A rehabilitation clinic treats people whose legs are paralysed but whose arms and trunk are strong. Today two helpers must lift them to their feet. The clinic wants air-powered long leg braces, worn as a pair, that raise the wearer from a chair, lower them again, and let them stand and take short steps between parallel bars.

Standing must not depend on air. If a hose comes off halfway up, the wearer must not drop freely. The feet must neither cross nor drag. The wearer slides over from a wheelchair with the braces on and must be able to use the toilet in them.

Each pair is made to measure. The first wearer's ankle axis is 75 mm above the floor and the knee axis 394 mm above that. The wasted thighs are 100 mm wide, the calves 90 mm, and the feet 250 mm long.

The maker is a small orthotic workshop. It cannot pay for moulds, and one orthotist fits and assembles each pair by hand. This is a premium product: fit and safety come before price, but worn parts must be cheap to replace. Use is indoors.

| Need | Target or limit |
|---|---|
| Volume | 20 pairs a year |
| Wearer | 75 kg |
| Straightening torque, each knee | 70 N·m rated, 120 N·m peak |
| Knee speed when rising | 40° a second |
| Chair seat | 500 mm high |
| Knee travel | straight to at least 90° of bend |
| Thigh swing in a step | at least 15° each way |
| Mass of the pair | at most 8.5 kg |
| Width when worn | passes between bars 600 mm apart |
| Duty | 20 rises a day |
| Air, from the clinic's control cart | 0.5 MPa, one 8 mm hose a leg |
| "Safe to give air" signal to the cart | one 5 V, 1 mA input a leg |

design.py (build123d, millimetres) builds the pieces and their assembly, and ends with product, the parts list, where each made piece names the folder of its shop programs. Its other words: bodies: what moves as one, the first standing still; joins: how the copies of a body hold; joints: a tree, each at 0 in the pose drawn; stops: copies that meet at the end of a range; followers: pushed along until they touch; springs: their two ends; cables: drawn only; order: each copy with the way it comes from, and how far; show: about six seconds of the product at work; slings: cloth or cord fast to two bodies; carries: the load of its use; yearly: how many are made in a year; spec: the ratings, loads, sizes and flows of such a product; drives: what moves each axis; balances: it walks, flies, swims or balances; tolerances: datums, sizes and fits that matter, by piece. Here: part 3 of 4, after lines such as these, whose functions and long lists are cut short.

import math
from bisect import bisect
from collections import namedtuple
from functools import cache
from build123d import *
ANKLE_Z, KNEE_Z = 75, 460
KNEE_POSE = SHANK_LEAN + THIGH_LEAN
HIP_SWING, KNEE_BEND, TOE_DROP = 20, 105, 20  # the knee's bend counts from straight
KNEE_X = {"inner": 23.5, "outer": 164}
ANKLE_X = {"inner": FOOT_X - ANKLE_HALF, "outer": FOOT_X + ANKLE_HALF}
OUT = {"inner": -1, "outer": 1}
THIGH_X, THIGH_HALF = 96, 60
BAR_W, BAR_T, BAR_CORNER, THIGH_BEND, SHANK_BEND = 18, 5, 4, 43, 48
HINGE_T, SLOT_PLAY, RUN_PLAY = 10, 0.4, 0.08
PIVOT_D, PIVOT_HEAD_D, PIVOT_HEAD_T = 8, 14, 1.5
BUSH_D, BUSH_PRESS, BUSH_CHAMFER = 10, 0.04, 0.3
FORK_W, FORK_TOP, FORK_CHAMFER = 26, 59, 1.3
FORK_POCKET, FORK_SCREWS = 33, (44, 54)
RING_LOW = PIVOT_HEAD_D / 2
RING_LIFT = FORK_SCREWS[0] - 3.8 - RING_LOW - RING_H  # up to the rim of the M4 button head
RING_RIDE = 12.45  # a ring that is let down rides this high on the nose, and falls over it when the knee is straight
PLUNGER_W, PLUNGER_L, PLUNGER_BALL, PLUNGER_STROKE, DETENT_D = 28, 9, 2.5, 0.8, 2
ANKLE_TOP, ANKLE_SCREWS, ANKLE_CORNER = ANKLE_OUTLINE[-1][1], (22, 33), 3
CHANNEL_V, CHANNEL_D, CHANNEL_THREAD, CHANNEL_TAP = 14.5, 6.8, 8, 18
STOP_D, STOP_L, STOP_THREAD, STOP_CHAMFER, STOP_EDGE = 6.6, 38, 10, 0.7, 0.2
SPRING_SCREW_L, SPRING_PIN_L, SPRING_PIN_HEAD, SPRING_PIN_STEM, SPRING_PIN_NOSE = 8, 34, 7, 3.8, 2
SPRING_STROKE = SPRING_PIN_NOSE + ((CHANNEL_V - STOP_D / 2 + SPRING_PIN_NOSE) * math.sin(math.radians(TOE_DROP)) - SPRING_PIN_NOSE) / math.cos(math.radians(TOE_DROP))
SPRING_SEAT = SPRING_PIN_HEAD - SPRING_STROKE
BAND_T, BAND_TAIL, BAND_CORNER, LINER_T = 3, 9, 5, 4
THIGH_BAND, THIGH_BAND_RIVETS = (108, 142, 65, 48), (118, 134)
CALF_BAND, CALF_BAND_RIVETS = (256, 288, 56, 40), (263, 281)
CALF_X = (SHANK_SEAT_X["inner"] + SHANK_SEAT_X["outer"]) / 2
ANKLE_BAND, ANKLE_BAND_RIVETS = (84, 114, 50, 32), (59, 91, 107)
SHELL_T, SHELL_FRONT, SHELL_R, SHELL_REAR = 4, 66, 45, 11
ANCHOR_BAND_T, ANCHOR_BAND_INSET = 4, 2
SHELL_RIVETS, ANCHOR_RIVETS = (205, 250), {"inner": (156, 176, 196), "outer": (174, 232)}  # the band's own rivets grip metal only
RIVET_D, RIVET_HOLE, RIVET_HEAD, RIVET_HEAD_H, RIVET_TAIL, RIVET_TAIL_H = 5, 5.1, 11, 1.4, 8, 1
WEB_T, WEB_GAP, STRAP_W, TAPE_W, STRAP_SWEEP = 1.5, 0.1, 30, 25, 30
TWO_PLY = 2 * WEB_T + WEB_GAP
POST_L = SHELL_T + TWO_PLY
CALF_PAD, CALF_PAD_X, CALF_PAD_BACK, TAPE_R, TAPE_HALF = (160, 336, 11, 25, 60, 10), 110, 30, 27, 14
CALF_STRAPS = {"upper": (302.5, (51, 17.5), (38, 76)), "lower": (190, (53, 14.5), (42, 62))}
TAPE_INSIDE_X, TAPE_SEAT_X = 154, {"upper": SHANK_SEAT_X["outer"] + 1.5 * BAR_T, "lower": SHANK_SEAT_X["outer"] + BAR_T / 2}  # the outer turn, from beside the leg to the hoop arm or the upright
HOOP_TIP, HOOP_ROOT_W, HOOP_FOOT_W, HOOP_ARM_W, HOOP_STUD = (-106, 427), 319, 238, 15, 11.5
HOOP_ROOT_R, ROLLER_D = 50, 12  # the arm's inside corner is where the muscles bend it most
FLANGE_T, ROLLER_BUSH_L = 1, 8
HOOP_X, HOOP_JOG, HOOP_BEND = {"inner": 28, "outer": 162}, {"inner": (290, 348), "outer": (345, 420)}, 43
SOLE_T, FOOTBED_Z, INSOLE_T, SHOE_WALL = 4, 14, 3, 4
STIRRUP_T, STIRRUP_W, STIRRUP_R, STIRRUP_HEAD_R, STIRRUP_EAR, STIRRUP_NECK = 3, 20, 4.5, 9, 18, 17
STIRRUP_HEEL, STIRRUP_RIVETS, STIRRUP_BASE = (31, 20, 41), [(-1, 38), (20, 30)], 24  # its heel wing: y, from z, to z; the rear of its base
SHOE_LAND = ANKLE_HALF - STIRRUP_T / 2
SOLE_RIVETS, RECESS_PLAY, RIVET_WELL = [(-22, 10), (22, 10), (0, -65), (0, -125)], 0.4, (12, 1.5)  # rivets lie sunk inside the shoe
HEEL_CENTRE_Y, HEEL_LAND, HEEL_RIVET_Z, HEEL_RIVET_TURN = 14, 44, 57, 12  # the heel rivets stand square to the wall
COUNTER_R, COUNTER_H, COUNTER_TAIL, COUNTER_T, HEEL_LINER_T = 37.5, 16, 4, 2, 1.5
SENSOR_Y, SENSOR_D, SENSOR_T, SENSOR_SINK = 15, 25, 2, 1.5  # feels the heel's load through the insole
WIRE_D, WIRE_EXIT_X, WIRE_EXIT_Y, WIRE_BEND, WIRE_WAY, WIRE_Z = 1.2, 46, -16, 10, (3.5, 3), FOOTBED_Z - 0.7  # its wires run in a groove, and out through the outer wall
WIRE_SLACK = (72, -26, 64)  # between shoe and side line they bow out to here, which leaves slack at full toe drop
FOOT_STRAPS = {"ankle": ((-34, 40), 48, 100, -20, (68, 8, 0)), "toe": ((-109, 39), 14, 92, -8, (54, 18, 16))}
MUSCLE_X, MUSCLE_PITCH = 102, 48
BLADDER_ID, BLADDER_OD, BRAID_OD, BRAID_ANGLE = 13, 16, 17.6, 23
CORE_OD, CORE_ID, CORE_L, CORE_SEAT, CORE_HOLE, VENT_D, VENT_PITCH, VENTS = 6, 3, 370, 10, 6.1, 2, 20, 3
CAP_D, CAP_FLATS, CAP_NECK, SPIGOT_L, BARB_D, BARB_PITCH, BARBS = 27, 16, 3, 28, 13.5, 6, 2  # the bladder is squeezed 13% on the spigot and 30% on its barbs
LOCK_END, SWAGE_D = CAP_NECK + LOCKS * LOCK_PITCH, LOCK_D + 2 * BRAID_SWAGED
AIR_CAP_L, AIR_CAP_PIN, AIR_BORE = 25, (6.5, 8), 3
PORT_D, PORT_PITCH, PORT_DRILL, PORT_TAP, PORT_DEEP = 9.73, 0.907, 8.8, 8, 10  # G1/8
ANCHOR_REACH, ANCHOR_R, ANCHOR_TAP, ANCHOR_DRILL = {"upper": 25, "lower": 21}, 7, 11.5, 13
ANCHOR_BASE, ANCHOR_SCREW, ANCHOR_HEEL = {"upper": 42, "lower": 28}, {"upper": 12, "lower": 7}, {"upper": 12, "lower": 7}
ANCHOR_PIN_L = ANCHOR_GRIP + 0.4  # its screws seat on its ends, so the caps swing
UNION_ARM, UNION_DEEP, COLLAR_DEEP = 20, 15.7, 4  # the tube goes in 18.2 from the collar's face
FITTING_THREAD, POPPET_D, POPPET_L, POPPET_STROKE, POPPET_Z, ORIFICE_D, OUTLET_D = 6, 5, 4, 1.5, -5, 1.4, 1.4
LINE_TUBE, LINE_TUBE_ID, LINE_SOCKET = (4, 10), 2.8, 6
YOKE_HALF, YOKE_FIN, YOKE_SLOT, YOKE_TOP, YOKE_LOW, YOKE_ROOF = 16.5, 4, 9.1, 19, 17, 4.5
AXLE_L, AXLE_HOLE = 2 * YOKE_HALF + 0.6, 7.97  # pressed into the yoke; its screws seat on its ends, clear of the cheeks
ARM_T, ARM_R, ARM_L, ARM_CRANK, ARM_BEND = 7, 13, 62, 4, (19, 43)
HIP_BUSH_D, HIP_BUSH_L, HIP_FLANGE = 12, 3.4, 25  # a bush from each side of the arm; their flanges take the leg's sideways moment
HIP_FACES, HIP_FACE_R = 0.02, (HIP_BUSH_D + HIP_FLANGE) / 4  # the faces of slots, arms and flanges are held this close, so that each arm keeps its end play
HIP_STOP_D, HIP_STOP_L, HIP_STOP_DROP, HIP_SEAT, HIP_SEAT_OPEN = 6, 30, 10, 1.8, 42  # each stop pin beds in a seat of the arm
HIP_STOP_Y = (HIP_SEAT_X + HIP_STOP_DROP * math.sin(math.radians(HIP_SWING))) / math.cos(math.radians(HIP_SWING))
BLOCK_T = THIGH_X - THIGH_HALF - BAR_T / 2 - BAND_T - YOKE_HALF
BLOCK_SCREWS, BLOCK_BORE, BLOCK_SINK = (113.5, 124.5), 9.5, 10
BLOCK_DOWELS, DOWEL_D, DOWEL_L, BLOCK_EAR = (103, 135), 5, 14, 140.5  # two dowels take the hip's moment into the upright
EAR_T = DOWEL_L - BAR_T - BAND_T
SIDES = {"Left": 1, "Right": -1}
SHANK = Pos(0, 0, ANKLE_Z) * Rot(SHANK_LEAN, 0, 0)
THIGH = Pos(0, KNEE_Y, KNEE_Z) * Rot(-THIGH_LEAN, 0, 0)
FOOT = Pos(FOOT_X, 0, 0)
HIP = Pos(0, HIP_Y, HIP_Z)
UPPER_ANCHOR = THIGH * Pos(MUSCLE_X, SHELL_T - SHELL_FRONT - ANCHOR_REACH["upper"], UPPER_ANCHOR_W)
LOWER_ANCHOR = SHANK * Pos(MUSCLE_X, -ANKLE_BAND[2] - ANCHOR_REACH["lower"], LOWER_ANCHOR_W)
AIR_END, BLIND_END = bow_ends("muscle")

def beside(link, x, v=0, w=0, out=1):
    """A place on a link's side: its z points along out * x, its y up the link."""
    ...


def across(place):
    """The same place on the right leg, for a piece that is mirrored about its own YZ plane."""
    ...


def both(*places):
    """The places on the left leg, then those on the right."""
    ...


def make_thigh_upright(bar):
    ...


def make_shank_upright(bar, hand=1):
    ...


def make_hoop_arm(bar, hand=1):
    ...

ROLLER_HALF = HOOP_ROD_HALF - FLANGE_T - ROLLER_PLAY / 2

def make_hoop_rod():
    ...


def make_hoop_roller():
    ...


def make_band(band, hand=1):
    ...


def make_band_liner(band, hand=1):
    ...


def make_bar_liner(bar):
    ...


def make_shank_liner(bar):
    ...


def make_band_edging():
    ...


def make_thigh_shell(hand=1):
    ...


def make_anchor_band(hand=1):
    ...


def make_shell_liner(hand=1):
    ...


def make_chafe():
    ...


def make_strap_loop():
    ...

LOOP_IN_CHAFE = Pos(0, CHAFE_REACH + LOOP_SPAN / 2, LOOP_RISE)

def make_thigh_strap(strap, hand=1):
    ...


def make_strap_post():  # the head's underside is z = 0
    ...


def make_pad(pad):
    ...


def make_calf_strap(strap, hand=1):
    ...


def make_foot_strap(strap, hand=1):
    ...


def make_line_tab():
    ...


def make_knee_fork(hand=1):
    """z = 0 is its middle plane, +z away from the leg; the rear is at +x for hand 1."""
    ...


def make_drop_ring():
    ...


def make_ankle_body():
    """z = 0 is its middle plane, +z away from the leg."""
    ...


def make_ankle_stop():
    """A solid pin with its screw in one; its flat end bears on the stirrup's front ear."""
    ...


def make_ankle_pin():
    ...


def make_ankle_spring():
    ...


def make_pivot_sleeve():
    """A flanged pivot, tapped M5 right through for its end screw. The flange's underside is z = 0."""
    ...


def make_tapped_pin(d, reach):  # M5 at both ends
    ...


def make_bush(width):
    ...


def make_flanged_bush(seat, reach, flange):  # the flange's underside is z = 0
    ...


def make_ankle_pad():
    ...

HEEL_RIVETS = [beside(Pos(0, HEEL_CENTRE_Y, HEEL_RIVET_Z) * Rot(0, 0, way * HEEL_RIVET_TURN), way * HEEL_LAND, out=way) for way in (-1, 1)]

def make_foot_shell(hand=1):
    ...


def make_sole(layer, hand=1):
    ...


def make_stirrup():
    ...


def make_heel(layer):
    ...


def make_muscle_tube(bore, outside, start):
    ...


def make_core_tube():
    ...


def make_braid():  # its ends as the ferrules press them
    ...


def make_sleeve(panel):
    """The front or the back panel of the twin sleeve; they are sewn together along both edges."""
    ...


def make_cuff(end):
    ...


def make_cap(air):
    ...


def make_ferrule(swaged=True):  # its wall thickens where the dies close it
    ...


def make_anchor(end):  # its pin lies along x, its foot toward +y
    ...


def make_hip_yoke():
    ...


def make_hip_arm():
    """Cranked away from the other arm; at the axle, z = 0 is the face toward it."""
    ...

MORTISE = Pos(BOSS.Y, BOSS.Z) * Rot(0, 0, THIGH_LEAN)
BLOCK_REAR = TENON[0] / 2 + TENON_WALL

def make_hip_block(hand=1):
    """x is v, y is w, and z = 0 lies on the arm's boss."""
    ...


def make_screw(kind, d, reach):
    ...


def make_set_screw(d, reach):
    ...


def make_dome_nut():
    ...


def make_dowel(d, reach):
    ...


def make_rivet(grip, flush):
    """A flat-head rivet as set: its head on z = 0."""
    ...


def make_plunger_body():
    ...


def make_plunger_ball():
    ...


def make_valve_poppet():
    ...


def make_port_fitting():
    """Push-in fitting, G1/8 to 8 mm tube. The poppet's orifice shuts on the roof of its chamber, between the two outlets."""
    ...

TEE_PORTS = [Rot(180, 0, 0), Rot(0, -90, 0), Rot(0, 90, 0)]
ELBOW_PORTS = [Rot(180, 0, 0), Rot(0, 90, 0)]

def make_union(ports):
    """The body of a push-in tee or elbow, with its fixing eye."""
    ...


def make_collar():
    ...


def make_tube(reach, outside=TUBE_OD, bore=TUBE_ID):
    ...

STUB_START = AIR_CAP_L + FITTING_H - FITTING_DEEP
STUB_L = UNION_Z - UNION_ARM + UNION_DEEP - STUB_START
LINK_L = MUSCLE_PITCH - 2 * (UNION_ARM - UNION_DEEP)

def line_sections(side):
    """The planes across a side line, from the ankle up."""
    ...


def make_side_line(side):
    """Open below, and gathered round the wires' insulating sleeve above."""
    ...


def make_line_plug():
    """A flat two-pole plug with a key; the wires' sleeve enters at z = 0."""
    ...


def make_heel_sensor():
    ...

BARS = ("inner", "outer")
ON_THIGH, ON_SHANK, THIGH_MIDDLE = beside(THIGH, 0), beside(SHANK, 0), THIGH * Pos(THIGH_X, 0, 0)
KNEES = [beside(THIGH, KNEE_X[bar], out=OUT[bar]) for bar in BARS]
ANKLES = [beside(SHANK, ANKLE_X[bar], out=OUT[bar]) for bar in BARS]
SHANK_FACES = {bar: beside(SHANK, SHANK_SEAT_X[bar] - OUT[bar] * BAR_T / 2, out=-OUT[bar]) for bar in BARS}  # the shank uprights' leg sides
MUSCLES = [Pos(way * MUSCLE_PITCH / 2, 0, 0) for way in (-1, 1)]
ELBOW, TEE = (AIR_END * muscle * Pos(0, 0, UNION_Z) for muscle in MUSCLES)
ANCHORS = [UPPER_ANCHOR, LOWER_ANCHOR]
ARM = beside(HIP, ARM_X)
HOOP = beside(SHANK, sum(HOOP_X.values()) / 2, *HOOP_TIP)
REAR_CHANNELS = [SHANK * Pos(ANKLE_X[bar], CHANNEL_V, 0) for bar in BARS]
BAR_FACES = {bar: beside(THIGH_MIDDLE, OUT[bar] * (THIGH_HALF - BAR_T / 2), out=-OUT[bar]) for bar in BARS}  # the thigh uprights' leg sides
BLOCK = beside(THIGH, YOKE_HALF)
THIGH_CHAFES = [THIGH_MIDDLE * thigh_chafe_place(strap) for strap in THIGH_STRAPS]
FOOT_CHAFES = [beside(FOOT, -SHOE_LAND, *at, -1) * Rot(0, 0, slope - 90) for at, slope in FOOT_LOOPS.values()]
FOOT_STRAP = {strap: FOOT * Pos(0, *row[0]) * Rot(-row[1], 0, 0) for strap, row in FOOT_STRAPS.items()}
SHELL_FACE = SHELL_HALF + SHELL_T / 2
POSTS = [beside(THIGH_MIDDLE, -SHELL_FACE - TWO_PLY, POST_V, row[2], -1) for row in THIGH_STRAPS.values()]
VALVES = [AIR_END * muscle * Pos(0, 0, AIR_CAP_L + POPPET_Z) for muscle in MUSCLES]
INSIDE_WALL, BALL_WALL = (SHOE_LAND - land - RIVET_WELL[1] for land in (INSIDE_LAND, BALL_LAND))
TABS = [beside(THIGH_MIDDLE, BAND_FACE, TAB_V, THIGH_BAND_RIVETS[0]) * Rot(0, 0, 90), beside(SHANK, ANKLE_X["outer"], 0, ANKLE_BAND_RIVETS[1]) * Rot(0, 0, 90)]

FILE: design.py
# Rivets: grip, metal, finish, link, and the places of their heads
RIVETS = {
    "Thigh band rivet": (BAND_T + BAR_T, "steel", "black paint", "thigh", [BAR_FACES["outer"] * Pos(0, w) for w in THIGH_BAND_RIVETS]),
    "Anchor band rivet": (ANCHOR_BAND_T + BAR_T, "steel", "black paint", "thigh", [BAR_FACES[bar] * Pos(0, w) for bar in BARS for w in ANCHOR_RIVETS[bar]]),
    "Shell rivet": (SHELL_T + ANCHOR_BAND_T + BAR_T, "steel", "black paint", "thigh", [beside(THIGH_MIDDLE, SHELL_FACE, 0, w) for w in SHELL_RIVETS]),
    "Upper chafe rivet": (TWO_PLY + SHELL_T + ANCHOR_BAND_T + 0.2, "copper", "copper", "thigh", [THIGH_CHAFES[0] * Pos(0, 0, TWO_PLY)]),
    "Lower chafe rivet": (TWO_PLY + SHELL_T + ANCHOR_BAND_T + BAR_T, "copper", "copper", "thigh", [THIGH_CHAFES[1] * Pos(0, 0, TWO_PLY)]),
    "Thigh tab rivet": (WEB_T + BAND_T, "steel", "nickel", "thigh", [TABS[0] * Pos(0, 0, WEB_T)]),
    "Ankle band rivet": (BAR_T + BAND_T, "steel", "black paint", "shank", [*(ANKLES[0] * Pos(0, w) for w in ANKLE_BAND_RIVETS), *(ANKLES[1] * Pos(0, w) for w in ANKLE_BAND_RIVETS[::2])]),
    "Shank tab rivet": (WEB_T + BAR_T + BAND_T, "steel", "black paint", "shank", [TABS[1] * Pos(0, 0, WEB_T)]),
    "Hoop arm rivet": (2 * BAR_T, "steel", "black paint", "shank", [SHANK_FACES[bar] * Pos(0, HOOP_FOOT_W) for bar in BARS]),
    # The next two kinds carry the hoop, and are of A2 cold-heading wire, 550 MPa or more
    "Calf band rivet": (2 * BAR_T + BAND_T, "stainless steel", "black paint", "shank", [SHANK_FACES[bar] * Pos(0, w) for bar in BARS for w in CALF_BAND_RIVETS]),
    "Upper tape rivet": (WEB_T + 2 * BAR_T, "stainless steel", "stainless steel", "shank", [beside(SHANK, TAPE_SEAT_X["upper"] + WEB_T, 0, CALF_STRAPS["upper"][0])]),
    "Lower tape rivet": (WEB_T + BAR_T, "steel", "nickel", "shank", [beside(SHANK, TAPE_SEAT_X["lower"] + WEB_T, 0, CALF_STRAPS["lower"][0])]),
    "Stirrup rivet": (STIRRUP_T + INSIDE_WALL, "copper", "copper", "foot", [beside(FOOT, way * (SHOE_LAND - INSIDE_WALL), *at, -way) for way in (-1, 1) for at in STIRRUP_RIVETS]),
    "Sole rivet": (FOOTBED_Z - RIVET_WELL[1] - SOLE_T, "copper", "copper", "foot", [FOOT * Pos(x, y, FOOTBED_Z - RIVET_WELL[1]) for x, y in SOLE_RIVETS]),
    "Heel rivet": (HEEL_LAND - COUNTER_R + COUNTER_T, "copper", "nickel", "foot", [FOOT * place for place in HEEL_RIVETS]),
    "Ankle strap rivet": (WEB_T + INSIDE_WALL, "steel", "black paint", "foot", [beside(FOOT, SHOE_LAND + WEB_T, *FOOT_STRAPS["ankle"][0])]),
    "Toe strap rivet": (WEB_T + BALL_WALL, "steel", "nickel", "foot", [beside(FOOT, SHOE_LAND + WEB_T, *FOOT_STRAPS["toe"][0])]),
    "Ankle chafe rivet": (TWO_PLY + INSIDE_WALL, "steel", "nickel", "foot", [FOOT_CHAFES[0] * Pos(0, 0, TWO_PLY)]),
    "Toe chafe rivet": (TWO_PLY + BALL_WALL, "steel", "nickel", "foot", [FOOT_CHAFES[1] * Pos(0, 0, TWO_PLY)]),
}
FLUSH_RIVETS = ("Thigh band rivet", "Anchor band rivet", "Calf band rivet", "Upper tape rivet", "Lower tape rivet", "Stirrup rivet", "Sole rivet", "Heel rivet")


def placed(piece, *places):
    """Copies of one piece on both legs."""
    return [place * piece for place in both(*places)]


def rivets(name):
    return placed(make_rivet(RIVETS[name][0], name in FLUSH_RIVETS), *RIVETS[name][-1])


if __name__ == "__main__":
    assembly = Compound(children=[
        FOOT * make_foot_shell(),  # Left foot shell-1
        across(FOOT) * make_foot_shell(-1),  # Right foot shell-1
        FOOT * make_sole("outsole"),  # Left outsole-1
        across(FOOT) * make_sole("outsole", -1),  # Right outsole-1
        FOOT * make_sole("insole"),  # Left insole-1
        across(FOOT) * make_sole("insole", -1),  # Right insole-1
        *placed(make_stirrup(), FOOT),  # Stirrup
        *placed(make_heel("counter"), FOOT),  # Heel counter
        *placed(make_heel("liner"), FOOT),  # Heel liner
        *placed(make_heel_sensor(), FOOT * Pos(0, SENSOR_Y, FOOTBED_Z - SENSOR_SINK)),  # Heel sensor
        FOOT_STRAP["ankle"] * make_foot_strap("ankle"),  # Left ankle strap-1
        across(FOOT_STRAP["ankle"]) * make_foot_strap("ankle", -1),  # Right ankle strap-1
        FOOT_STRAP["toe"] * make_foot_strap("toe"),  # Left toe strap-1
        across(FOOT_STRAP["toe"]) * make_foot_strap("toe", -1),  # Right toe strap-1
        *placed(make_chafe(), *FOOT_CHAFES, *THIGH_CHAFES),  # Chafe
        *placed(make_strap_loop(), *[chafe * LOOP_IN_CHAFE for chafe in FOOT_CHAFES + THIGH_CHAFES]),  # Strap loop
        *placed(make_bush(STIRRUP_T), *[ankle * Rot(180, 0, 0) for ankle in ANKLES]),  # Ankle bush
        *placed(make_ankle_body(), *ANKLES),  # Ankle body
        *placed(make_ankle_stop(), *[SHANK * Pos(ANKLE_X[bar], -CHANNEL_V, 0) for bar in BARS]),  # Ankle stop
        *placed(make_ankle_pin(), *[channel * Pos(0, 0, -SPRING_STROKE) for channel in REAR_CHANNELS]),  # Ankle pin
        *placed(make_ankle_spring(), *[channel * Pos(0, 0, SPRING_SEAT) for channel in REAR_CHANNELS]),  # Ankle spring
        *placed(make_set_screw(CHANNEL_THREAD, SPRING_SCREW_L), *[channel * Pos(0, 0, SPRING_PIN_L + SPRING_SCREW_L) for channel in REAR_CHANNELS]),  # Ankle set screw
        *placed(make_ankle_pad(), *[ankle * Rot(0, 180, 0) * Pos(0, 0, HINGE_T / 2) for ankle in ANKLES]),  # Ankle pad
        *placed(make_screw("sunk", 4, 10), *[ankle * Pos(0, w, HINGE_T / 2) for ankle in ANKLES for w in ANKLE_SCREWS]),  # Ankle screw
        *placed(make_pivot_sleeve(), *[hinge * Pos(0, 0, -HINGE_T / 2) for hinge in ANKLES + KNEES]),  # Pivot sleeve
        *placed(make_screw("button", 5, 8), *[hinge * Pos(0, 0, HINGE_T / 2) for hinge in ANKLES + KNEES]),  # Pivot screw
        ON_SHANK * make_shank_upright("inner"),  # Left inner shank upright-1
        across(ON_SHANK) * make_shank_upright("inner", -1),  # Right inner shank upright-1
        ON_SHANK * make_shank_upright("outer"),  # Left outer shank upright-1
        across(ON_SHANK) * make_shank_upright("outer", -1),  # Right outer shank upright-1
        *placed(make_bush(BAR_T), *[knee * Rot(180, 0, 0) for knee in KNEES]),  # Knee bush
        SHANK * FOOT * make_band("ankle"),  # Left ankle band-1
        across(SHANK * FOOT) * make_band("ankle", -1),  # Right ankle band-1
        SHANK * FOOT * make_band_liner("ankle"),  # Left ankle liner-1
        across(SHANK * FOOT) * make_band_liner("ankle", -1),  # Right ankle liner-1
        *placed(make_band("calf"), SHANK * Pos(CALF_X, 0, 0)),  # Calf band
        *placed(make_band_liner("calf"), SHANK * Pos(CALF_X, 0, 0)),  # Calf liner
        ON_SHANK * make_hoop_arm("inner"),  # Left inner hoop arm-1
        across(ON_SHANK) * make_hoop_arm("inner", -1),  # Right inner hoop arm-1
        ON_SHANK * make_hoop_arm("outer"),  # Left outer hoop arm-1
        across(ON_SHANK) * make_hoop_arm("outer", -1),  # Right outer hoop arm-1
        *placed(make_shank_liner("inner"), SHANK_FACES["inner"]),  # Inner shank liner
        *placed(make_shank_liner("outer"), SHANK_FACES["outer"]),  # Outer shank liner
        *placed(make_hoop_rod(), HOOP),  # Hoop rod
        *placed(make_hoop_roller(), HOOP),  # Hoop roller
        *placed(make_flanged_bush(BUSH_D, ROLLER_BUSH_L, ROLLER_D), *[HOOP * end * Pos(0, 0, -ROLLER_HALF) for end in (Pos(), Rot(180, 0, 0))]),  # Roller bush
        *placed(make_dome_nut(), *[beside(SHANK, HOOP_X[bar] + OUT[bar] * BAR_T / 2, *HOOP_TIP, OUT[bar]) for bar in BARS]),  # Hoop nut
        *placed(make_pad("calf"), SHANK * Pos(CALF_PAD_X, 0, 0)),  # Calf pad
        SHANK * make_calf_strap("upper"),  # Left upper calf strap-1
        SHANK * make_calf_strap("upper", -1),  # Right upper calf strap-1
        SHANK * make_calf_strap("lower"),  # Left lower calf strap-1
        SHANK * make_calf_strap("lower", -1),  # Right lower calf strap-1
        *[place * make_knee_fork() for place in (KNEES[1], across(KNEES[0]))],  # Knee fork A
        *[place * make_knee_fork(-1) for place in (KNEES[0], across(KNEES[1]))],  # Knee fork B
        *placed(make_drop_ring(), *[THIGH * Pos(KNEE_X[bar], 0, RING_LOW + RING_RIDE) for bar in BARS]),  # Drop ring
        *placed(make_plunger_body(), *[knee * Pos(0, PLUNGER_W, HINGE_T / 2) for knee in KNEES]),  # Plunger body
        *placed(make_plunger_ball(), *[knee * Pos(0, PLUNGER_W, HINGE_T / 2) for knee in KNEES]),  # Plunger ball
        *placed(make_screw("button", 4, 10), *[knee * Pos(0, w, HINGE_T / 2) for knee in KNEES for w in FORK_SCREWS]),  # Fork screw
        *placed(make_thigh_upright("inner"), ON_THIGH),  # Inner thigh upright
        *placed(make_thigh_upright("outer"), ON_THIGH),  # Outer thigh upright
        THIGH_MIDDLE * make_band("thigh"),  # Left thigh band-1
        across(THIGH_MIDDLE) * make_band("thigh", -1),  # Right thigh band-1
        *placed(make_band_liner("thigh"), THIGH_MIDDLE),  # Thigh liner
        *placed(make_band_edging(), THIGH_MIDDLE),  # Band edging
        *placed(make_bar_liner("inner"), BAR_FACES["inner"]),  # Inner upright liner
        *placed(make_bar_liner("outer"), BAR_FACES["outer"]),  # Outer upright liner
        THIGH_MIDDLE * make_thigh_shell(),  # Left thigh shell-1
        across(THIGH_MIDDLE) * make_thigh_shell(-1),  # Right thigh shell-1
        THIGH_MIDDLE * make_anchor_band(),  # Left anchor band-1
        across(THIGH_MIDDLE) * make_anchor_band(-1),  # Right anchor band-1
        THIGH_MIDDLE * make_shell_liner(),  # Left shell liner-1
        across(THIGH_MIDDLE) * make_shell_liner(-1),  # Right shell liner-1
        THIGH_MIDDLE * make_thigh_strap("upper"),  # Left upper thigh strap-1
        across(THIGH_MIDDLE) * make_thigh_strap("upper", -1),  # Right upper thigh strap-1
        THIGH_MIDDLE * make_thigh_strap("lower"),  # Left lower thigh strap-1
        across(THIGH_MIDDLE) * make_thigh_strap("lower", -1),  # Right lower thigh strap-1
        *placed(make_strap_post(), *POSTS),  # Strap post
        *placed(make_screw("sunk", 4, 12), *[post * Pos(0, 0, -POST_L - ANCHOR_BAND_T) * Rot(180, 0, 0) for post in POSTS]),  # Strap screw
        *placed(make_pad("thigh"), THIGH_MIDDLE),  # Thigh pad
        *placed(make_anchor("upper"), UPPER_ANCHOR),  # Upper anchor
        *placed(make_anchor("lower"), LOWER_ANCHOR),  # Lower anchor
        *placed(make_screw("button", 5, 12), *[anchor * Pos(0, ANCHOR_REACH[end] + band, way * ANCHOR_SCREW[end]) * Rot(-90, 0, 0) for anchor, end, band in zip(ANCHORS, ANCHOR_REACH, (ANCHOR_BAND_T, BAND_T)) for way in (-1, 1)]),  # Anchor screw
        *placed(make_tapped_pin(PIVOT_D - RUN_PLAY, ANCHOR_PIN_L), *[beside(anchor, 0) for anchor in ANCHORS]),  # Anchor pin

        *placed(make_screw("button", 5, 8), *[beside(anchor, way * ANCHOR_PIN_L / 2, out=way) for anchor in ANCHORS for way in (-1, 1)]),  # Anchor pin screw
        *placed(make_cap(True), *[AIR_END * muscle for muscle in MUSCLES]),  # Air cap
        *placed(make_cap(False), *[BLIND_END * muscle for muscle in MUSCLES]),  # Blind cap
        *placed(make_ferrule(), *[end * muscle for end in (AIR_END, BLIND_END) for muscle in MUSCLES]),  # Ferrule
        *placed(make_muscle_tube(BLADDER_ID, BLADDER_OD, LOCK_END), *[Pos(MUSCLE_X, 0, 0) * muscle for muscle in MUSCLES]),  # Bladder
        *placed(make_core_tube(), *[Pos(MUSCLE_X, 0, 0) * muscle for muscle in MUSCLES]),  # Core tube
        *placed(make_braid(), *[Pos(MUSCLE_X, 0, 0) * muscle for muscle in MUSCLES]),  # Braid
        *placed(make_sleeve("front"), Pos(MUSCLE_X, 0, 0)),  # Sleeve front
        *placed(make_sleeve("back"), Pos(MUSCLE_X, 0, 0)),  # Sleeve back
        *placed(make_cuff("upper"), UPPER_ANCHOR),  # Upper cuff
        *placed(make_cuff("lower"), LOWER_ANCHOR),  # Lower cuff
        *placed(make_valve_poppet(), *VALVES),  # Valve poppet
        *placed(make_port_fitting(), *[AIR_END * muscle * Pos(0, 0, AIR_CAP_L) for muscle in MUSCLES]),  # Port fitting
        *placed(make_tube(STUB_L), *[AIR_END * muscle * Pos(0, 0, STUB_START) for muscle in MUSCLES]),  # Stub tube
        *placed(make_tube(LINK_L), beside(ELBOW, UNION_ARM - UNION_DEEP)),  # Link tube
        *placed(make_union(TEE_PORTS), TEE),  # Tee
        *placed(make_collar(), *[TEE * port * Pos(0, 0, UNION_ARM) for port in TEE_PORTS]),  # Tee collar
        *[place * make_union(ELBOW_PORTS) for place in (ELBOW, across(ELBOW) * Rot(0, 0, 180))],  # Elbow
        *placed(make_collar(), *[ELBOW * port * Pos(0, 0, UNION_ARM) for port in ELBOW_PORTS]),  # Elbow collar
        *placed(make_line_tab(), *TABS),  # Line tab
        Pos() * make_side_line("Left"),  # Left side line-1
        Pos() * make_side_line("Right"),  # Right side line-1
        *[line_sections(side)[-1].location * Pos(0, 0, -LINE_SOCKET) * make_tube(LINE_TUBE[1] + 2 * LINE_SOCKET, LINE_TUBE[0], LINE_TUBE_ID) for side in SIDES],  # Line tube
        *[line_sections(side)[-1].location * Pos(0, 0, LINE_TUBE[1]) * make_line_plug() for side in SIDES],  # Line plug
        BLOCK * make_hip_block(),  # Left hip block-1
        across(BLOCK) * make_hip_block(-1),  # Right hip block-1
        *placed(make_screw("cap", 5, 12), *[beside(THIGH, YOKE_HALF + BLOCK_SINK, 0, w, -1) for w in BLOCK_SCREWS]),  # Block screw
        *placed(make_dowel(DOWEL_D, DOWEL_L), *[BLOCK * Pos(0, w, BLOCK_T - EAR_T) for w in BLOCK_DOWELS]),  # Block dowel
        *placed(make_hip_arm(), ARM),  # Hip arm
        *placed(make_screw("button", 6, 20), BLOCK * MORTISE * Pos(BLOCK_REAR, 0, BLOCK_T / 2) * Rot(0, 90, 0)),  # Arm screw
        *placed(make_flanged_bush(HIP_BUSH_D, HIP_BUSH_L, HIP_FLANGE), ARM, ARM * Pos(0, 0, ARM_T) * Rot(180, 0, 0)),  # Hip bush
        HIP * make_hip_yoke(),  # Hip yoke-1
        beside(HIP, 0) * make_tapped_pin(PIVOT_D, AXLE_L),  # Hip axle-1
        *placed(make_screw("button", 5, 8), beside(HIP, AXLE_L / 2)),  # Pivot screw
        *[beside(HIP, -HIP_STOP_L / 2, way * HIP_STOP_Y, -HIP_STOP_DROP) * make_dowel(HIP_STOP_D, HIP_STOP_L) for way in (-1, 1)],  # Hip stop pin
        *rivets("Thigh band rivet"),  # Thigh band rivet
        *rivets("Shell rivet"),  # Shell rivet
        *rivets("Anchor band rivet"),  # Anchor band rivet
        *rivets("Upper chafe rivet"),  # Upper chafe rivet
        *rivets("Lower chafe rivet"),  # Lower chafe rivet
        *rivets("Thigh tab rivet"),  # Thigh tab rivet
        *rivets("Ankle band rivet"),  # Ankle band rivet
        *rivets("Shank tab rivet"),  # Shank tab rivet
        *rivets("Hoop arm rivet"),  # Hoop arm rivet
        *rivets("Calf band rivet"),  # Calf band rivet
        *rivets("Upper tape rivet"),  # Upper tape rivet
        *rivets("Lower tape rivet"),  # Lower tape rivet
        *rivets("Stirrup rivet"),  # Stirrup rivet
        *rivets("Sole rivet"),  # Sole rivet
        *rivets("Heel rivet"),  # Heel rivet
        *rivets("Ankle strap rivet"),  # Ankle strap rivet
        *rivets("Toe strap rivet"),  # Toe strap rivet
        *rivets("Ankle chafe rivet"),  # Ankle chafe rivet
        *rivets("Toe chafe rivet"),  # Toe chafe rivet
    ])


# ---- The product ----
def made(material, finish, **more):
    return {"material": material, "finish": finish, **more}


def bought(name, material, finish, grams=None, **more):
    return {"bought": name, "material": material, "finish": finish, **({"grams": grams} if grams else {}), **more}


def dowel(d, reach, grams):
    return bought(f"hardened dowel pin {d} m6 x {reach}, steel, ISO 8734", "hardened steel, 60 HRC", "ground steel", grams)


def thread(male, d, pitch, start, end):
    return {"male": male, "d": d, "pitch": pitch, "from": list(start), "to": list(end)}


def close_faces(*faces):
    """The close band of parallel faces, each named by a point on it; the first is the datum."""
    return {"general": "ISO 2768-mK", "datums": [list(faces[0])], "features": [{"at": list(face), "place": HIP_FACES} for face in faces]}


BLACK, ANODISED, WEBBING, BRIGHT, SATIN = "black paint", "#19191b anodised", "#232326 fabric", "stainless steel", "aluminium"
CRMO = "alloy steel 42CrMo4"  # bar and tube are quenched and tempered as sold; plate comes soft, so ankle bands and hoop arms are hardened once they are bent
HANDED = {
    "foot shell": made("PA12", "#1c1c1e plastic"), "outsole": made("rubber", "black rubber"), "insole": made("foam", "#262628 foam"),
    "ankle strap": made("fabric", WEBBING), "toe strap": made("fabric", WEBBING),
    "inner shank upright": made("aluminium 7075-T6", BLACK), "outer shank upright": made("aluminium 7075-T6", BLACK),
    "ankle band": made(CRMO, BLACK), "ankle liner": made("foam", "#1e1e20 foam"), "inner hoop arm": made(CRMO, BLACK), "outer hoop arm": made(CRMO, BLACK),
    "upper calf strap": made("fabric", "white fabric"), "lower calf strap": made("fabric", "white fabric"),
    "thigh band": made("aluminium 7075-T6", BLACK), "thigh shell": made("ABS", "#0b0b0d plastic"),
    "anchor band": made("aluminium 7075-T6", BLACK), "shell liner": made("foam", "#1e1e20 foam"),
    "upper thigh strap": made("fabric", WEBBING), "lower thigh strap": made("fabric", WEBBING), "hip block": made("aluminium 6061-T6", SATIN),
}
MADE = {
    **{f"{side} {name}": piece for name, piece in HANDED.items() for side in SIDES},
    "Stirrup": made("stainless steel 420", BRIGHT), "Heel counter": made("ABS", "#0b0b0d plastic"), "Heel liner": made("leather", "#1e1e20 leather"),
    "Chafe": made("fabric", WEBBING), "Line tab": made("fabric", WEBBING), "Strap post": made("aluminium 6061-T6", ANODISED),
    "Ankle bush": made("phosphor bronze", "bronze"), "Knee bush": made("phosphor bronze", "bronze"), "Pivot sleeve": made(CRMO, "nickel"),
    "Ankle body": made("stainless steel 303", BRIGHT), "Ankle pad": made("foam", "#1e1e20 foam"),
    "Ankle stop": made(CRMO, "nickel", threads=[thread(True, CHANNEL_THREAD, 1.25, (0, 0, STOP_L), (0, 0, STOP_L - STOP_THREAD))]),
    "Ankle pin": made(CRMO, "blackened steel"), "Ankle spring": made("spring steel", "bright steel"),
    "Calf band": made("aluminium 7075-T6", BLACK), "Calf liner": made("foam", "#1e1e20 foam"), "Calf pad": made("leather", "#2e2e33 leather"),
    "Hoop rod": made("hardened shaft steel", "ground steel"), "Hoop roller": made(CRMO, "blackened steel"), "Roller bush": made("phosphor bronze", "bronze"),
    **dict.fromkeys(["Inner shank liner", "Outer shank liner", "Inner upright liner", "Outer upright liner"], made("foam", "#1e1e20 foam")),
    "Knee fork A": made(CRMO, "nickel"), "Knee fork B": made(CRMO, "nickel"), "Drop ring": made(CRMO, "nickel"),
    "Inner thigh upright": made("aluminium 7075-T6", BLACK), "Outer thigh upright": made("aluminium 7075-T6", BLACK),
    "Thigh liner": made("foam", "#1e1e20 foam"), "Thigh pad": made("leather", "#34363d leather"),
    "Upper anchor": made("aluminium 6061-T6", ANODISED), "Lower anchor": made("aluminium 6061-T6", ANODISED), "Anchor pin": made(CRMO, "blackened steel"),
    "Air cap": made("aluminium 6061-T6", ANODISED), "Blind cap": made("aluminium 6061-T6", ANODISED),
    "Ferrule": made("aluminium 6061-T4", SATIN, set=True), **dict.fromkeys(["Sleeve front", "Sleeve back", "Upper cuff", "Lower cuff"], made("fabric", "#17171b fabric")),
    "Hip yoke": made("aluminium 6061-T6", SATIN), "Hip arm": made("aluminium 7075-T6", SATIN), "Hip axle": made("hardened shaft steel", "ground steel"),
    "Hip bush": made("phosphor bronze", "bronze"),
}
MADE["Ankle body"]["threads"] = [thread(False, CHANNEL_THREAD, 1.25, (way * CHANNEL_V, ANKLE_TOP, 0), (way * CHANNEL_V, ANKLE_TOP - CHANNEL_TAP, 0)) for way in (-1, 1)]

PLUNGER = "ball plunger M4 x 9, slot, steel, 4 to 9 N"
VALVE = f"push-in pneumatic fitting G1/8, 8 mm tube, straight, with hose-break valve: sprung open, {ORIFICE_D} mm orifice, shuts tight at 0.3 bar across it, 10 bar"
TEE_NAME, ELBOW_NAME, AIR_TUBE = "push-in union tee, 8 mm tube, 10 bar", "push-in union elbow, 8 mm tube, 10 bar", "polyurethane air tube 8 x 5, 10 bar"
BLUE = "#7fa6ea plastic"
BOUGHT = {
    "Ankle screw": {"bought": "ISO10642 M4x10"}, "Pivot screw": {"bought": "ISO7380 M5x8", "finish": BRIGHT}, "Fork screw": {"bought": "ISO7380 M4x10", "finish": BRIGHT},
    "Strap screw": {"bought": "ISO10642 M4x12"}, "Anchor screw": {"bought": "ISO7380 M5x12"}, "Block screw": {"bought": "ISO4762 M5x12", "finish": BRIGHT},
    "Arm screw": {"bought": "ISO7380 M6x20", "finish": BRIGHT}, "Hoop nut": {"bought": "DIN1587 M6", "finish": "blackened steel"}, "Anchor pin screw": {"bought": "ISO7380 M5x8"},
    "Ankle set screw": {"bought": "ISO4026 M8x8", "finish": BRIGHT}, "Block dowel": dowel(DOWEL_D, DOWEL_L, 2.15), "Hip stop pin": dowel(HIP_STOP_D, HIP_STOP_L, 6.65),
    "Band edging": bought("nylon U edging for 3 mm sheet, by the metre", "PA6", "#111113 plastic"),
    "Plunger body": bought(PLUNGER, "mild steel", "blackened steel", 0.67, threads=[thread(True, 4, 0.7, (0, 0, -PLUNGER_L), (0, 0, 0))]),
    "Plunger ball": bought(PLUNGER, "hardened steel", "hardened steel", 0.064),
    "Strap loop": bought("welded rectangular wire loop for 30 mm webbing", "steel", "nickel"),
    "Bladder": bought(f"latex tube {BLADDER_ID} x {BLADDER_OD}, by the metre", "rubber NR", "#c9a15a rubber"),
    "Braid": bought(f"braided polyester sleeving {BLADDER_OD} mm, {BRAID_ANGLE} degree braid, by the metre", "fabric", "#1e1e20 fabric"),
    "Core tube": bought(f"polyurethane tube {CORE_OD} x {CORE_ID}, 98 Shore A, cut to {CORE_L} and punched", "TPU", "black plastic", flexible=True),
    "Port fitting": bought(VALVE, "brass", "black plastic", 16.7, threads=[thread(True, PORT_D, PORT_PITCH, (0, 0, 0), (0, 0, -FITTING_THREAD))]), "Valve poppet": bought(VALVE, "brass", "brass", 0.6),
    "Stub tube": bought(f"{AIR_TUBE}, cut to {STUB_L:g}", "TPU", BLUE), "Link tube": bought(f"{AIR_TUBE}, cut to {LINK_L:g}", "TPU", BLUE),
    "Tee": bought(TEE_NAME, "PBT", "#2a2a2c plastic", 11), "Tee collar": bought(TEE_NAME, "acetal (POM)", "#4f8be0 plastic", 0.4),
    "Elbow": bought(ELBOW_NAME, "PBT", "#2a2a2c plastic", 8), "Elbow collar": bought(ELBOW_NAME, "acetal (POM)", "#9a9a9c plastic", 0.4),
    **{f"{side} side line": bought("tubular polyester webbing 25 mm, by the metre", "fabric", "#1d1d21 fabric") for side in SIDES},
    "Line tube": bought("PVC insulating sleeve 4 mm, by the metre", "PVC", "#cfd3e6 plastic"), "Line plug": bought("2-pole crimp plug, 2.5 mm pitch, keyed, 3 A", "PA6", "#2a2a2c plastic", 1.2),
    "Heel sensor": bought("force-sensing resistor 25 mm round, with rubber puck and two leads, 5 V 1 mA", "PET", "#2a2a2c plastic", 1.3),
    **{name: bought(f"flat-head {metal} rivet {RIVET_D} mm, as set on a grip of {grip:.1f}", metal, finish, set=True) for name, (grip, metal, finish, *_) in RIVETS.items()},
}

# How many copies one leg has, where that is more than one
PER_LEG = {"Chafe": 4, "Strap loop": 4, "Ankle screw": 4, "Pivot sleeve": 4, "Pivot screw": 4, "Fork screw": 4, "Ferrule": 4,
           "Anchor screw": 4, "Anchor pin screw": 4, "Tee collar": 3, **{name: len(row[-1]) for name, row in RIVETS.items()},
           **dict.fromkeys(["Ankle bush", "Ankle body", "Ankle pad", "Ankle stop", "Ankle pin", "Ankle spring", "Ankle set screw", "Knee bush", "Hoop nut", "Roller bush", "Core tube", "Valve poppet",
                            "Drop ring", "Plunger body", "Plunger ball", "Strap screw", "Strap post", "Anchor pin", "Air cap", "Blind cap", "Bladder", "Braid", "Port fitting", "Stub tube",
                            "Elbow collar", "Line tab", "Block screw", "Block dowel", "Hip bush"], 2)}

# What each rivet is set over
INNER_BAR, OUTER_BAR = "Inner thigh upright", "Outer thigh upright"
RIVETED = {
    "Thigh band rivet": [("thigh band", OUTER_BAR)] * 2, "Shell rivet": [("thigh shell", OUTER_BAR)] * 2,
    "Anchor band rivet": [("anchor band", upright) for bar, upright in zip(BARS, (INNER_BAR, OUTER_BAR)) for _ in ANCHOR_RIVETS[bar]],
    "Upper chafe rivet": [(("Chafe", 3), "anchor band")], "Lower chafe rivet": [(("Chafe", 4), OUTER_BAR)],
    "Thigh tab rivet": [(("Line tab", 1), "thigh band")], "Shank tab rivet": [(("Line tab", 2), "ankle band")],
    "Ankle band rivet": [(f"{bar} shank upright", "ankle band") for bar in ["inner"] * 3 + ["outer"] * 2],
    "Hoop arm rivet": [(f"{bar} shank upright", f"{bar} hoop arm") for bar in BARS],
    "Calf band rivet": [(f"{bar} shank upright", "Calf band") for bar in BARS for _ in CALF_BAND_RIVETS],
    "Upper tape rivet": [("upper calf strap", "outer shank upright")], "Lower tape rivet": [("lower calf strap", "outer shank upright")],
    "Stirrup rivet": [("Stirrup", "foot shell")] * 4, "Sole rivet": [("Stirrup", "foot shell")] * len(SOLE_RIVETS), "Heel rivet": [("foot shell", "Heel counter")] * 2,
    "Ankle strap rivet": [("foot shell",)], "Toe strap rivet": [("foot shell",)],  # these two straps lie under the rivets' heads
    "Ankle chafe rivet": [(("Chafe", 1), "foot shell")], "Toe chafe rivet": [(("Chafe", 2), "foot shell")],
}

# The ends of the knee's and the ring's travel, from where they stand
STRAIGHT, BENT = -KNEE_POSE, KNEE_BEND - KNEE_POSE
LOCKED, UNLOCKED = -RING_RIDE, RING_LIFT - RING_RIDE


def leg(side):
    """What the product holds for one leg: bodies, joins, joints and its order of assembly."""
    hand, key = SIDES[side], side.lower()

    def of(*names):
        """Copies of this leg. A name stands for all of them; (name, 1, 3) for its first and third."""
        out = []
        for name, *which in (n if isinstance(n, tuple) else (n,) for n in names):
            count = PER_LEG.get(name, 1)
            out += [f"{side} {name}-1"] if name[0].islower() else [f"{name}-{k + count * (hand < 0)}" for k in which or range(1, count + 1)]
        return out

    def one(*name):
        return of(name)[0]

    def way(place, x=0, y=0, z=0):
        v = (place * Pos(x, y, z)).position - place.position
        return [round(hand * v.X, 6), round(v.Y, 6), round(v.Z, 6)]

    def at(place):
        return [hand * place.position.X, place.position.Y, place.position.Z]

    def put(copies, source, travel=30):
        return {"put": copies, "from": source, "travel": travel}

    def rivets_of(link):
        return of(*[name for name, row in RIVETS.items() if row[3] == link])

    def rivet_steps(*names):
        return [put([one(name, k + 1)], way(place, z=1), 18) for name in names for k, place in enumerate(RIVETS[name][-1])]

    def chafe_steps(k, place):
        return [{"group": f"{key} chafe {k}", "steps": [{"put": [one("Strap loop", k)]}, {"put": [one("Chafe", k)], "in_place": "threaded"}]}, put([f"@{key} chafe {k}"], way(place, z=1), 12)]

    forks = ["Knee fork B-1", "Knee fork A-1"] if hand > 0 else ["Knee fork A-2", "Knee fork B-2"]
    outward, inward, up, down = [hand, 0, 0], [-hand, 0, 0], [0, 0, 1], [0, 0, -1]
    away, toward = [inward, outward], [outward, inward]  # for the inner and the outer hinge: from the leg, and to it
    shank_up, thigh_up = way(SHANK, z=1), way(THIGH, z=1)
    locks, pins = [f"{key} {bar} lock" for bar in BARS], [f"{key} {bar} ankle pin" for bar in BARS]
    valves = [f"{key} {bar} valve" for bar in BARS]
    muscle = of("Bladder", "Braid", "Sleeve front", "Sleeve back")  # slung between thigh and shank, and part of neither

    # The caps swing on their pins as the muscles go taut, the air caps by up to 35 degrees and the blind caps by 42; they are listed with the link that they hang on
    bodies = {
        f"{key} foot": of("foot shell", "outsole", "insole", "Stirrup", "Heel counter", "Heel liner", "Heel sensor", "ankle strap", "toe strap", ("Chafe", 1, 2), ("Strap loop", 1, 2), "Ankle bush") + rivets_of("foot"),
        f"{key} shank": of("Ankle body", "Ankle stop", "Ankle set screw", "Ankle pad", "Ankle screw", ("Pivot sleeve", 1, 2), ("Pivot screw", 1, 2), "inner shank upright", "outer shank upright", "Knee bush",
                           "ankle band", "Calf band", "Calf liner", "inner hoop arm", "outer hoop arm", "Hoop rod", "Hoop nut", "Calf pad",
                           "upper calf strap", "lower calf strap", "Lower anchor", ("Anchor screw", 3, 4), ("Anchor pin", 2), ("Anchor pin screw", 3, 4), "Blind cap", "Core tube", ("Ferrule", 3, 4),
                           "Lower cuff", ("Line tab", 2), "ankle liner", "Inner shank liner", "Outer shank liner", "Ankle spring") + rivets_of("shank"),
        f"{key} thigh": forks + rivets_of("thigh") + of(
            ("Pivot sleeve", 3, 4), ("Pivot screw", 3, 4), "Plunger body", "Fork screw", "Inner thigh upright", "Outer thigh upright", "thigh band", "Thigh liner", "thigh shell",
            "anchor band", "shell liner", "upper thigh strap", "lower thigh strap", "Thigh pad", ("Chafe", 3, 4), ("Strap loop", 3, 4), "Upper anchor", ("Anchor screw", 1, 2), ("Anchor pin", 1),
            ("Anchor pin screw", 1, 2), "Air cap", ("Ferrule", 1, 2), "Port fitting", "Stub tube", "Link tube", "Tee", "Tee collar", "Elbow", "Elbow collar", ("Line tab", 1), "side line",
            "Line tube", "Line plug", "Upper cuff", "hip block", "Block screw", "Block dowel", "Hip arm", "Arm screw", "Hip bush", "Band edging", "Inner upright liner",
            "Outer upright liner", "Strap screw", "Strap post"),
        f"{key} roller": of("Hoop roller", "Roller bush"),
        **{pin: [one("Ankle pin", k)] for k, pin in enumerate(pins, 1)},
        **{valve: [one("Valve poppet", k)] for k, valve in enumerate(valves, 1)},
        **{lock: [one("Drop ring", k)] for k, lock in enumerate(locks, 1)},
        **{f"{lock} ball": [one("Plunger ball", k)] for k, lock in enumerate(locks, 1)},
    }

    joins = [[*of(a, b), how] for a, b, how in [
        ("outsole", "foot shell", "glue"), ("insole", "foot shell", "glue"), ("Calf liner", "Calf band", "glue"), ("Thigh liner", "thigh band", "glue"), ("shell liner", "anchor band", "glue"),
        ("Calf pad", "upper calf strap", "sew"), ("Calf pad", "lower calf strap", "sew"), ("Thigh pad", "upper thigh strap", "sew"), ("Thigh pad", "lower thigh strap", "sew"),
        (("Knee bush", 1), "inner shank upright", "press"), (("Knee bush", 2), "outer shank upright", "press"),
        ("ankle liner", "ankle band", "glue"), ("Inner shank liner", "inner shank upright", "glue"), ("Outer shank liner", "outer shank upright", "glue"),
        ("Heel liner", "Heel counter", "glue"), ("Heel sensor", "foot shell", "glue"),
        ("Inner upright liner", INNER_BAR, "glue"), ("Outer upright liner", OUTER_BAR, "glue"), ("Band edging", "thigh band", "glue"),
        *[(cloth, "Sleeve back", "sew") for cloth in ("Sleeve front", "Upper cuff", "Lower cuff")], ("Line tube", "side line", "glue"), ("Line tube", "Line plug", "glue"),
        ("Upper cuff", "Upper anchor", "glue"), ("Lower cuff", "Lower anchor", "glue"),  # by a patch of hook-and-loop tape, so that they come off
        # The tubes are pushed in by hand and gripped by their fittings' collets
        *[(("Stub tube", k), ("Port fitting", k), "press") for k in (1, 2)], (("Stub tube", 1), "Elbow", "press"), (("Stub tube", 2), "Tee", "press"),
        ("Link tube", "Tee", "press"), ("Link tube", "Elbow", "press"),
        *[(("Chafe", k), ("Strap loop", k), "linked") for k in (1, 2, 3, 4)],
        *[join for k in (1, 2) for join in [
            (("Ankle bush", k), "Stirrup", "press"), (("Ankle pad", k), ("Ankle body", k), "glue"), (("Block dowel", k), "hip block", "press"), (("Line tab", k), "side line", "sew"),
            (("Hip bush", k), "Hip arm", "press"), (("Roller bush", k), "Hoop roller", "press"), (("Core tube", k), ("Blind cap", k), "glue"),
            # Each ferrule is swaged in a hose crimper once its cap is in, and each muscle is then proof-loaded to 1800 N
            (("Bladder", k), ("Air cap", k), "crimp"), (("Bladder", k), ("Blind cap", k), "crimp"), (("Ferrule", k), ("Braid", k), "crimp"), (("Ferrule", k + 2), ("Braid", k), "crimp"),
            (("Ferrule", k), ("Air cap", k), "crimp"), (("Ferrule", k + 2), ("Blind cap", k), "crimp"), (("Braid", k), ("Bladder", k), "crimp")]],
        # The release collars are captive parts of their fittings
        *[(("Tee collar", k), "Tee", "press") for k in (1, 2, 3)], *[(("Elbow collar", k), "Elbow", "press") for k in (1, 2)]]]
    joins += [[*of((name, k), piece), "stake"] for name, rows in RIVETED.items() for k, pieces in enumerate(rows, 1) for piece in pieces]

    # The tree starts at the left foot and runs up that leg and down the other; + bends a knee, drops the toes, and swings a leg back. The wearer moves ankles and hips.
    def hinge(name, upper, lower, place, reach, **more):
        on, moves = (lower, upper) if hand > 0 else (upper, lower)
        return {"name": f"{key} {name}", "type": "hinge", "on": on, "moves": moves, "at": at(place), "axis": [-hand, 0, 0], "range": reach, **more}

    joints = [hinge("ankle", f"{key} shank", f"{key} foot", SHANK * FOOT, [0, TOE_DROP], holds_by="load", lifted=True),
              hinge("knee", f"{key} thigh", f"{key} shank", THIGH * Pos(THIGH_X, 0, 0), [STRAIGHT, BENT], after=dict.fromkeys(locks, UNLOCKED)),
              hinge("hip", "hip unit", f"{key} thigh", ARM, [-HIP_SWING, HIP_SWING], holds_by="load", lifted=True)][::hand]
    stops = [{"joint": f"{key} ankle", "at": 0, "between": of(("Ankle stop", 1), "Stirrup")}, {"joint": f"{key} ankle", "at": TOE_DROP, "between": of(("Ankle pin", 1), "Stirrup")}]
    stops += [{"joint": f"{key} knee", "at": angle, "between": [forks[1], *of("outer shank upright")]} for angle in (STRAIGHT, BENT)]
    stops += [{"joint": f"{key} hip", "at": angle, "between": [one("Hip arm"), f"Hip stop pin-{k}"]} for k, angle in ((1, -HIP_SWING), (2, HIP_SWING))]
    slides, followers, springs = [{"name": f"{key} roller", "type": "hinge", "on": f"{key} shank", "moves": f"{key} roller", "at": at(HOOP), "axis": [1, 0, 0]}], [], []
    for k, (pin, channel) in enumerate(zip(pins, REAR_CHANNELS), 1):
        slides.append({"name": pin, "type": "slide", "on": f"{key} shank", "moves": pin, "at": at(channel), "axis": shank_up, "range": [0, SPRING_STROKE]})
        stops.append({"joint": pin, "at": SPRING_STROKE, "between": of(("Ankle pin", k), ("Ankle set screw", k))})
        followers.append({"joint": pin, "between": of(("Ankle pin", k), "Stirrup"), "toward": -1})
        springs.append({"copy": one("Ankle spring", k), "from": [pin, at(channel * Pos(0, 0, SPRING_SEAT))], "to": [f"{key} shank", at(channel * Pos(0, 0, SPRING_PIN_L))]})
    for k, (lock, knee) in enumerate(zip(locks, KNEES), 1):
        slides += [{"name": lock, "type": "slide", "on": f"{key} thigh", "moves": lock, "at": at(knee), "axis": thigh_up, "range": [LOCKED, UNLOCKED], "after": {f"{key} knee": STRAIGHT},
                    "holds_by": of(("Plunger ball", k), ("Drop ring", k))},
                   {"name": f"{lock} ball", "type": "slide", "on": f"{key} thigh", "moves": f"{lock} ball", "at": at(knee * Pos(0, PLUNGER_W, HINGE_T / 2)), "axis": toward[k - 1], "range": [0, PLUNGER_STROKE]}]
        stops += [{"joint": lock, "at": LOCKED, "between": of(("Drop ring", k), ("Pivot sleeve", k + 2))}, {"joint": lock, "at": UNLOCKED, "between": of(("Drop ring", k), ("Fork screw", 2 * k - 1))}]
        followers.append({"joint": f"{lock} ball", "between": of(("Plunger ball", k), ("Drop ring", k)), "toward": -1})
    for k, (valve, place) in enumerate(zip(valves, VALVES), 1):
        slides.append({"name": valve, "type": "slide", "on": f"{key} thigh", "moves": valve, "at": at(place), "axis": way(place, z=1), "range": [0, POPPET_STROKE], "holds_by": "load"})
        stops += [{"joint": valve, "at": end, "between": of(("Valve poppet", k), ("Port fitting", k))} for end in (0, POPPET_STROKE)]

    def pivot_steps(first):
        return [step for k in (0, 1) for step in (put([one("Pivot sleeve", first + k)], toward[k], 15), put([one("Pivot screw", first + k)], away[k], 10))]

    foot = [{"put": of("foot shell")},
            {"group": f"{key} stirrup", "steps": [{"put": of("Stirrup")}, *[put([one("Ankle bush", k + 1)], away[k], 6) for k in (0, 1)]]}, put([f"@{key} stirrup"], down, 90),
            *rivet_steps("Sole rivet", "Stirrup rivet"), put(of("outsole"), down, 20), put(of("Heel sensor"), up, 80), put(of("insole"), up, 80),
            put(of("Heel counter"), [0, -1, 1], 50), *rivet_steps("Heel rivet"), put(of("Heel liner"), up, 40),
            *chafe_steps(1, FOOT_CHAFES[0]), *chafe_steps(2, FOOT_CHAFES[1]), *rivet_steps("Ankle chafe rivet", "Toe chafe rivet"),
            put(of("toe strap"), outward, 90), put(of("ankle strap"), outward, 90), *rivet_steps("Toe strap rivet", "Ankle strap rivet")]
    shank = [{"put": of("ankle band")}, put(of("Lower anchor"), way(SHANK, y=-1)), put(of(("Anchor screw", 3, 4)), way(SHANK, y=1), 15),
             put(of("inner shank upright"), inward), put(of("outer shank upright"), outward), *[put([one("Knee bush", k + 1)], away[k], 8) for k in (0, 1)],
             put([one("Line tab", 2)], outward, 10), *rivet_steps("Ankle band rivet", "Shank tab rivet"),
             {"group": f"{key} hoop", "steps": [{"put": of("Hoop roller")}, *[put([one("Roller bush", k + 1)], away[k], 12) for k in (0, 1)], put(of("Hoop rod"), outward, 150),
                                                put(of("inner hoop arm"), inward, 15), put(of("outer hoop arm"), outward, 15), *[put([one("Hoop nut", k + 1)], away[k], 10) for k in (0, 1)]]},
             put([f"@{key} hoop"], way(SHANK, y=-1), 40), put(of("Calf band"), way(SHANK, y=-1), 70), *rivet_steps("Hoop arm rivet", "Calf band rivet"),
             *[{"put": of(strap), "in_place": "threaded"} for strap in ("upper calf strap", "lower calf strap")], *rivet_steps("Upper tape rivet", "Lower tape rivet"),
             put(of("Calf liner"), way(SHANK, z=-1), 40), put(of("ankle liner"), way(SHANK, y=1), 70), *[put(of(f"{bar.title()} shank liner"), way(SHANK, y=1), 30) for bar in BARS]]
    # Each pair of uprights is set on a rod through its knee bores, at the hinges' spacing, before its bands are fixed
    thigh = [{"put": of("anchor band")}, put(of("Inner thigh upright", "Outer thigh upright"), way(THIGH, y=1)), *rivet_steps("Anchor band rivet"), put(of("thigh shell"), way(THIGH, y=-1), 80),
             put(of("Upper anchor"), way(THIGH, y=-1)), put(of(("Anchor screw", 1, 2)), way(THIGH, y=1), 20), put(of("thigh band"), way(THIGH, y=-1), 90), *rivet_steps("Shell rivet", "Thigh band rivet"),
             {"group": f"{key} block", "steps": [{"put": of("hip block")}, put(of("Block dowel"), outward, 12)]}, put([f"@{key} block"], inward, 15), put(of("Block screw"), inward, 25),
             put([one("Line tab", 1)], outward, 10), *chafe_steps(3, THIGH_CHAFES[0]), *chafe_steps(4, THIGH_CHAFES[1]), *rivet_steps("Thigh tab rivet", "Upper chafe rivet", "Lower chafe rivet"),
             *[{"put": of(strap), "in_place": "threaded"} for strap in ("upper thigh strap", "lower thigh strap")], put(of("Strap post"), inward, 10), put(of("Strap screw"), outward, 14),
             put(of("Band edging"), way(THIGH, z=-1), 10), put(of("Thigh liner"), way(THIGH, z=1), 200), put(of("shell liner"), thigh_up, 160),
             *[put(of(f"{bar.title()} upright liner"), toward[k], 8) for k, bar in enumerate(BARS)]]
    for k in (0, 1):
        thigh += [{"group": f"{key} fork {k + 1}", "steps": [{"put": [forks[k]]}, put(of(("Plunger body", k + 1), ("Plunger ball", k + 1)), toward[k], 12), put([one("Drop ring", k + 1)], way(THIGH, z=-1), 40)]},
                  put([f"@{key} fork {k + 1}"], way(THIGH, z=-1), 30), put(of(("Fork screw", 2 * k + 1, 2 * k + 2)), away[k], 12)]
    muscles = [{"group": f"{key} muscle {k}", "steps": [
        {"put": [one("Bladder", k)]}, {"put": [one("Braid", k)], "along": one("Bladder", k)}, put([one("Ferrule", k)], way(AIR_END, z=1), 32), put([one("Ferrule", k + 2)], way(BLIND_END, z=1), 32),
        put([one("Air cap", k)], way(AIR_END, z=1), 32), {"put": [one("Core tube", k)], "in_place": "threaded"}, put([one("Blind cap", k)], way(BLIND_END, z=1), 32),
        put(of(("Port fitting", k), ("Valve poppet", k)), way(AIR_END, z=1), 10)]} for k in (1, 2)]
    steps = [*foot, put(of("Ankle body"), shank_up, 25), *pivot_steps(1), *[put(of(piece), shank_up, 50) for piece in ("Ankle stop", "Ankle pin", "Ankle spring", "Ankle set screw")],
             {"group": f"{key} shank", "steps": shank}, put([f"@{key} shank"], shank_up, 40), *[put(of(("Ankle screw", 2 * k + 1, 2 * k + 2)), away[k], 12) for k in (0, 1)],
             *[put([one("Ankle pad", k + 1)], toward[k], 10) for k in (0, 1)],
             {"group": f"{key} thigh", "steps": thigh}, put([f"@{key} thigh"], thigh_up, 45), *pivot_steps(3),
             put(of("Thigh pad"), thigh_up, 180), put(of("Calf pad"), way(SHANK, z=-1), 60),
             {"group": f"{key} muscles", "steps": [{"put": of("Sleeve back")}, *muscles, *[put([f"@{key} muscle {k}"], [0, -1, 0], 60) for k in (1, 2)]]}, put([f"@{key} muscles"], [0, -1, 0], 200),
             put(of("Anchor pin"), inward, 70), *[put(of(("Anchor pin screw", k + 1, k + 3)), away[k], 10) for k in (0, 1)], put(of("Sleeve front"), [0, -1, 0], 120),
             *[{"put": of(cuff), "in_place": "tied"} for cuff in ("Upper cuff", "Lower cuff")], put(of("Stub tube"), way(AIR_END, z=1), 25),
             {"group": f"{key} fittings", "steps": [{"put": of("Tee", "Tee collar")}, put(of("Link tube"), inward, 22), put(of("Elbow", "Elbow collar"), inward, 22)]},
             put([f"@{key} fittings"], way(AIR_END, z=1), 22), {"put": of("side line"), "in_place": "threaded"},
             *[put(of(piece), list(line_sections(side)[-1].z_dir), 10) for piece in ("Line tube", "Line plug")]]
    arm = [{"put": of("Hip arm")}, *[put([one("Hip bush", k + 1)], away[k], 6) for k in (0, 1)]]

    # At 0.5 MPa each muscle pulls 130 N on the straight knee and 860 N on a chair, at 85 degrees. The two give 32 N m straight, 75 at 20 degrees, 124 at 60, 114 at 85 and 97 at 105.
    # Taut, they pass 57 mm from the knee's axis at 85 degrees. On a seat 500 mm high a deeper bend lifts the heels, and the controller then gives no air.
    # Vented, they are long enough to lie over the wearer's knee without pull as far as its stop.
    drive = {"joint": f"{key} knee", "by": of(("Air cap", 2), ("Blind cap", 2)), "rated": 70, "peak": 120, "speed": 40}
    slings = [[copy, f"{key} thigh", f"{key} shank"] for copy in muscle + of("side line")]
    flows = [{"of": "air", "bar": 5, "in": at(TEE * Pos(UNION_ARM, 0, 0)), "out": at(BLIND_END * muscle * Pos((CORE_OD + BLADDER_ID) / 4, 0, -SPIGOT_L - 5)), "bore": ORIFICE_D,
              "open": {valve: 0}, "shut": {valve: POPPET_STROKE}} for muscle, valve in zip(MUSCLES, valves)]

    def wire(off):
        """From the heel sensor along its groove, up the shoe's side, and through the side line into the plug; off is its distance from the pair's middle."""
        y, line = WIRE_EXIT_Y + off, line_sections(side)
        shoe = [((off, SENSOR_Y - SENSOR_D / 2, WIRE_Z), (0, -1, 0)), ((off, WIRE_EXIT_Y + WIRE_BEND, WIRE_Z), (0, -1, 0)), ((WIRE_BEND, y, WIRE_Z), (1, 0, 0)), ((WIRE_EXIT_X, y, WIRE_Z), (1, 0, 0)),
                *(((WIRE_EXIT_X + WIRE_BEND / 2, y, z), (0, 0, 1)) for z in (WIRE_Z + WIRE_BEND / 2, STIRRUP_HEEL[2])), (Vector(WIRE_SLACK) + (0, off, 0), (0, -0.6, 0.8))]
        planes = [*line[:-1], line[-1].offset(-LINE_SOCKET), line[-1].offset(LINE_TUBE[1] + LINE_SOCKET)]
        return [[f"{key} foot", at(FOOT * Pos(point)), way(FOOT, *ahead)] for point, ahead in shoe] + [
            [f"{key} {'shank' if plane.origin.Z < KNEE_Z else 'thigh'}", list(plane.origin + plane.x_dir * off), list(plane.z_dir)] for plane in planes if abs(plane.origin.Z - KNEE_Z) > FORK_TOP]

    cables = [{"d": WIRE_D, "finish": finish, "through": wire(off)} for finish, off in (("#7a1c18 plastic", -WIRE_D / 2), ("black plastic", WIRE_D / 2))]
    loads = [{"joint": drive["joint"], "newton_metres": drive["peak"]}, *[{"in": cap, "bar": 5} for cap in of("Air cap")]]
    return dict(bodies=bodies, joins=joins, joints=joints, slides=slides, stops=stops, followers=followers, springs=springs, steps=steps, arm=arm, drives=[drive], slings=slings, locks=locks, flows=flows,
                loads=loads, cables=cables)


LEFT, RIGHT = leg("Left"), leg("Right")
PAIR = {key: LEFT[key] + RIGHT[key] for key in LEFT if key != "bodies"}
HIP_UNIT = ["Hip yoke-1", "Hip axle-1", "Pivot screw-9", "Pivot screw-10", "Hip stop pin-1", "Hip stop pin-2"]
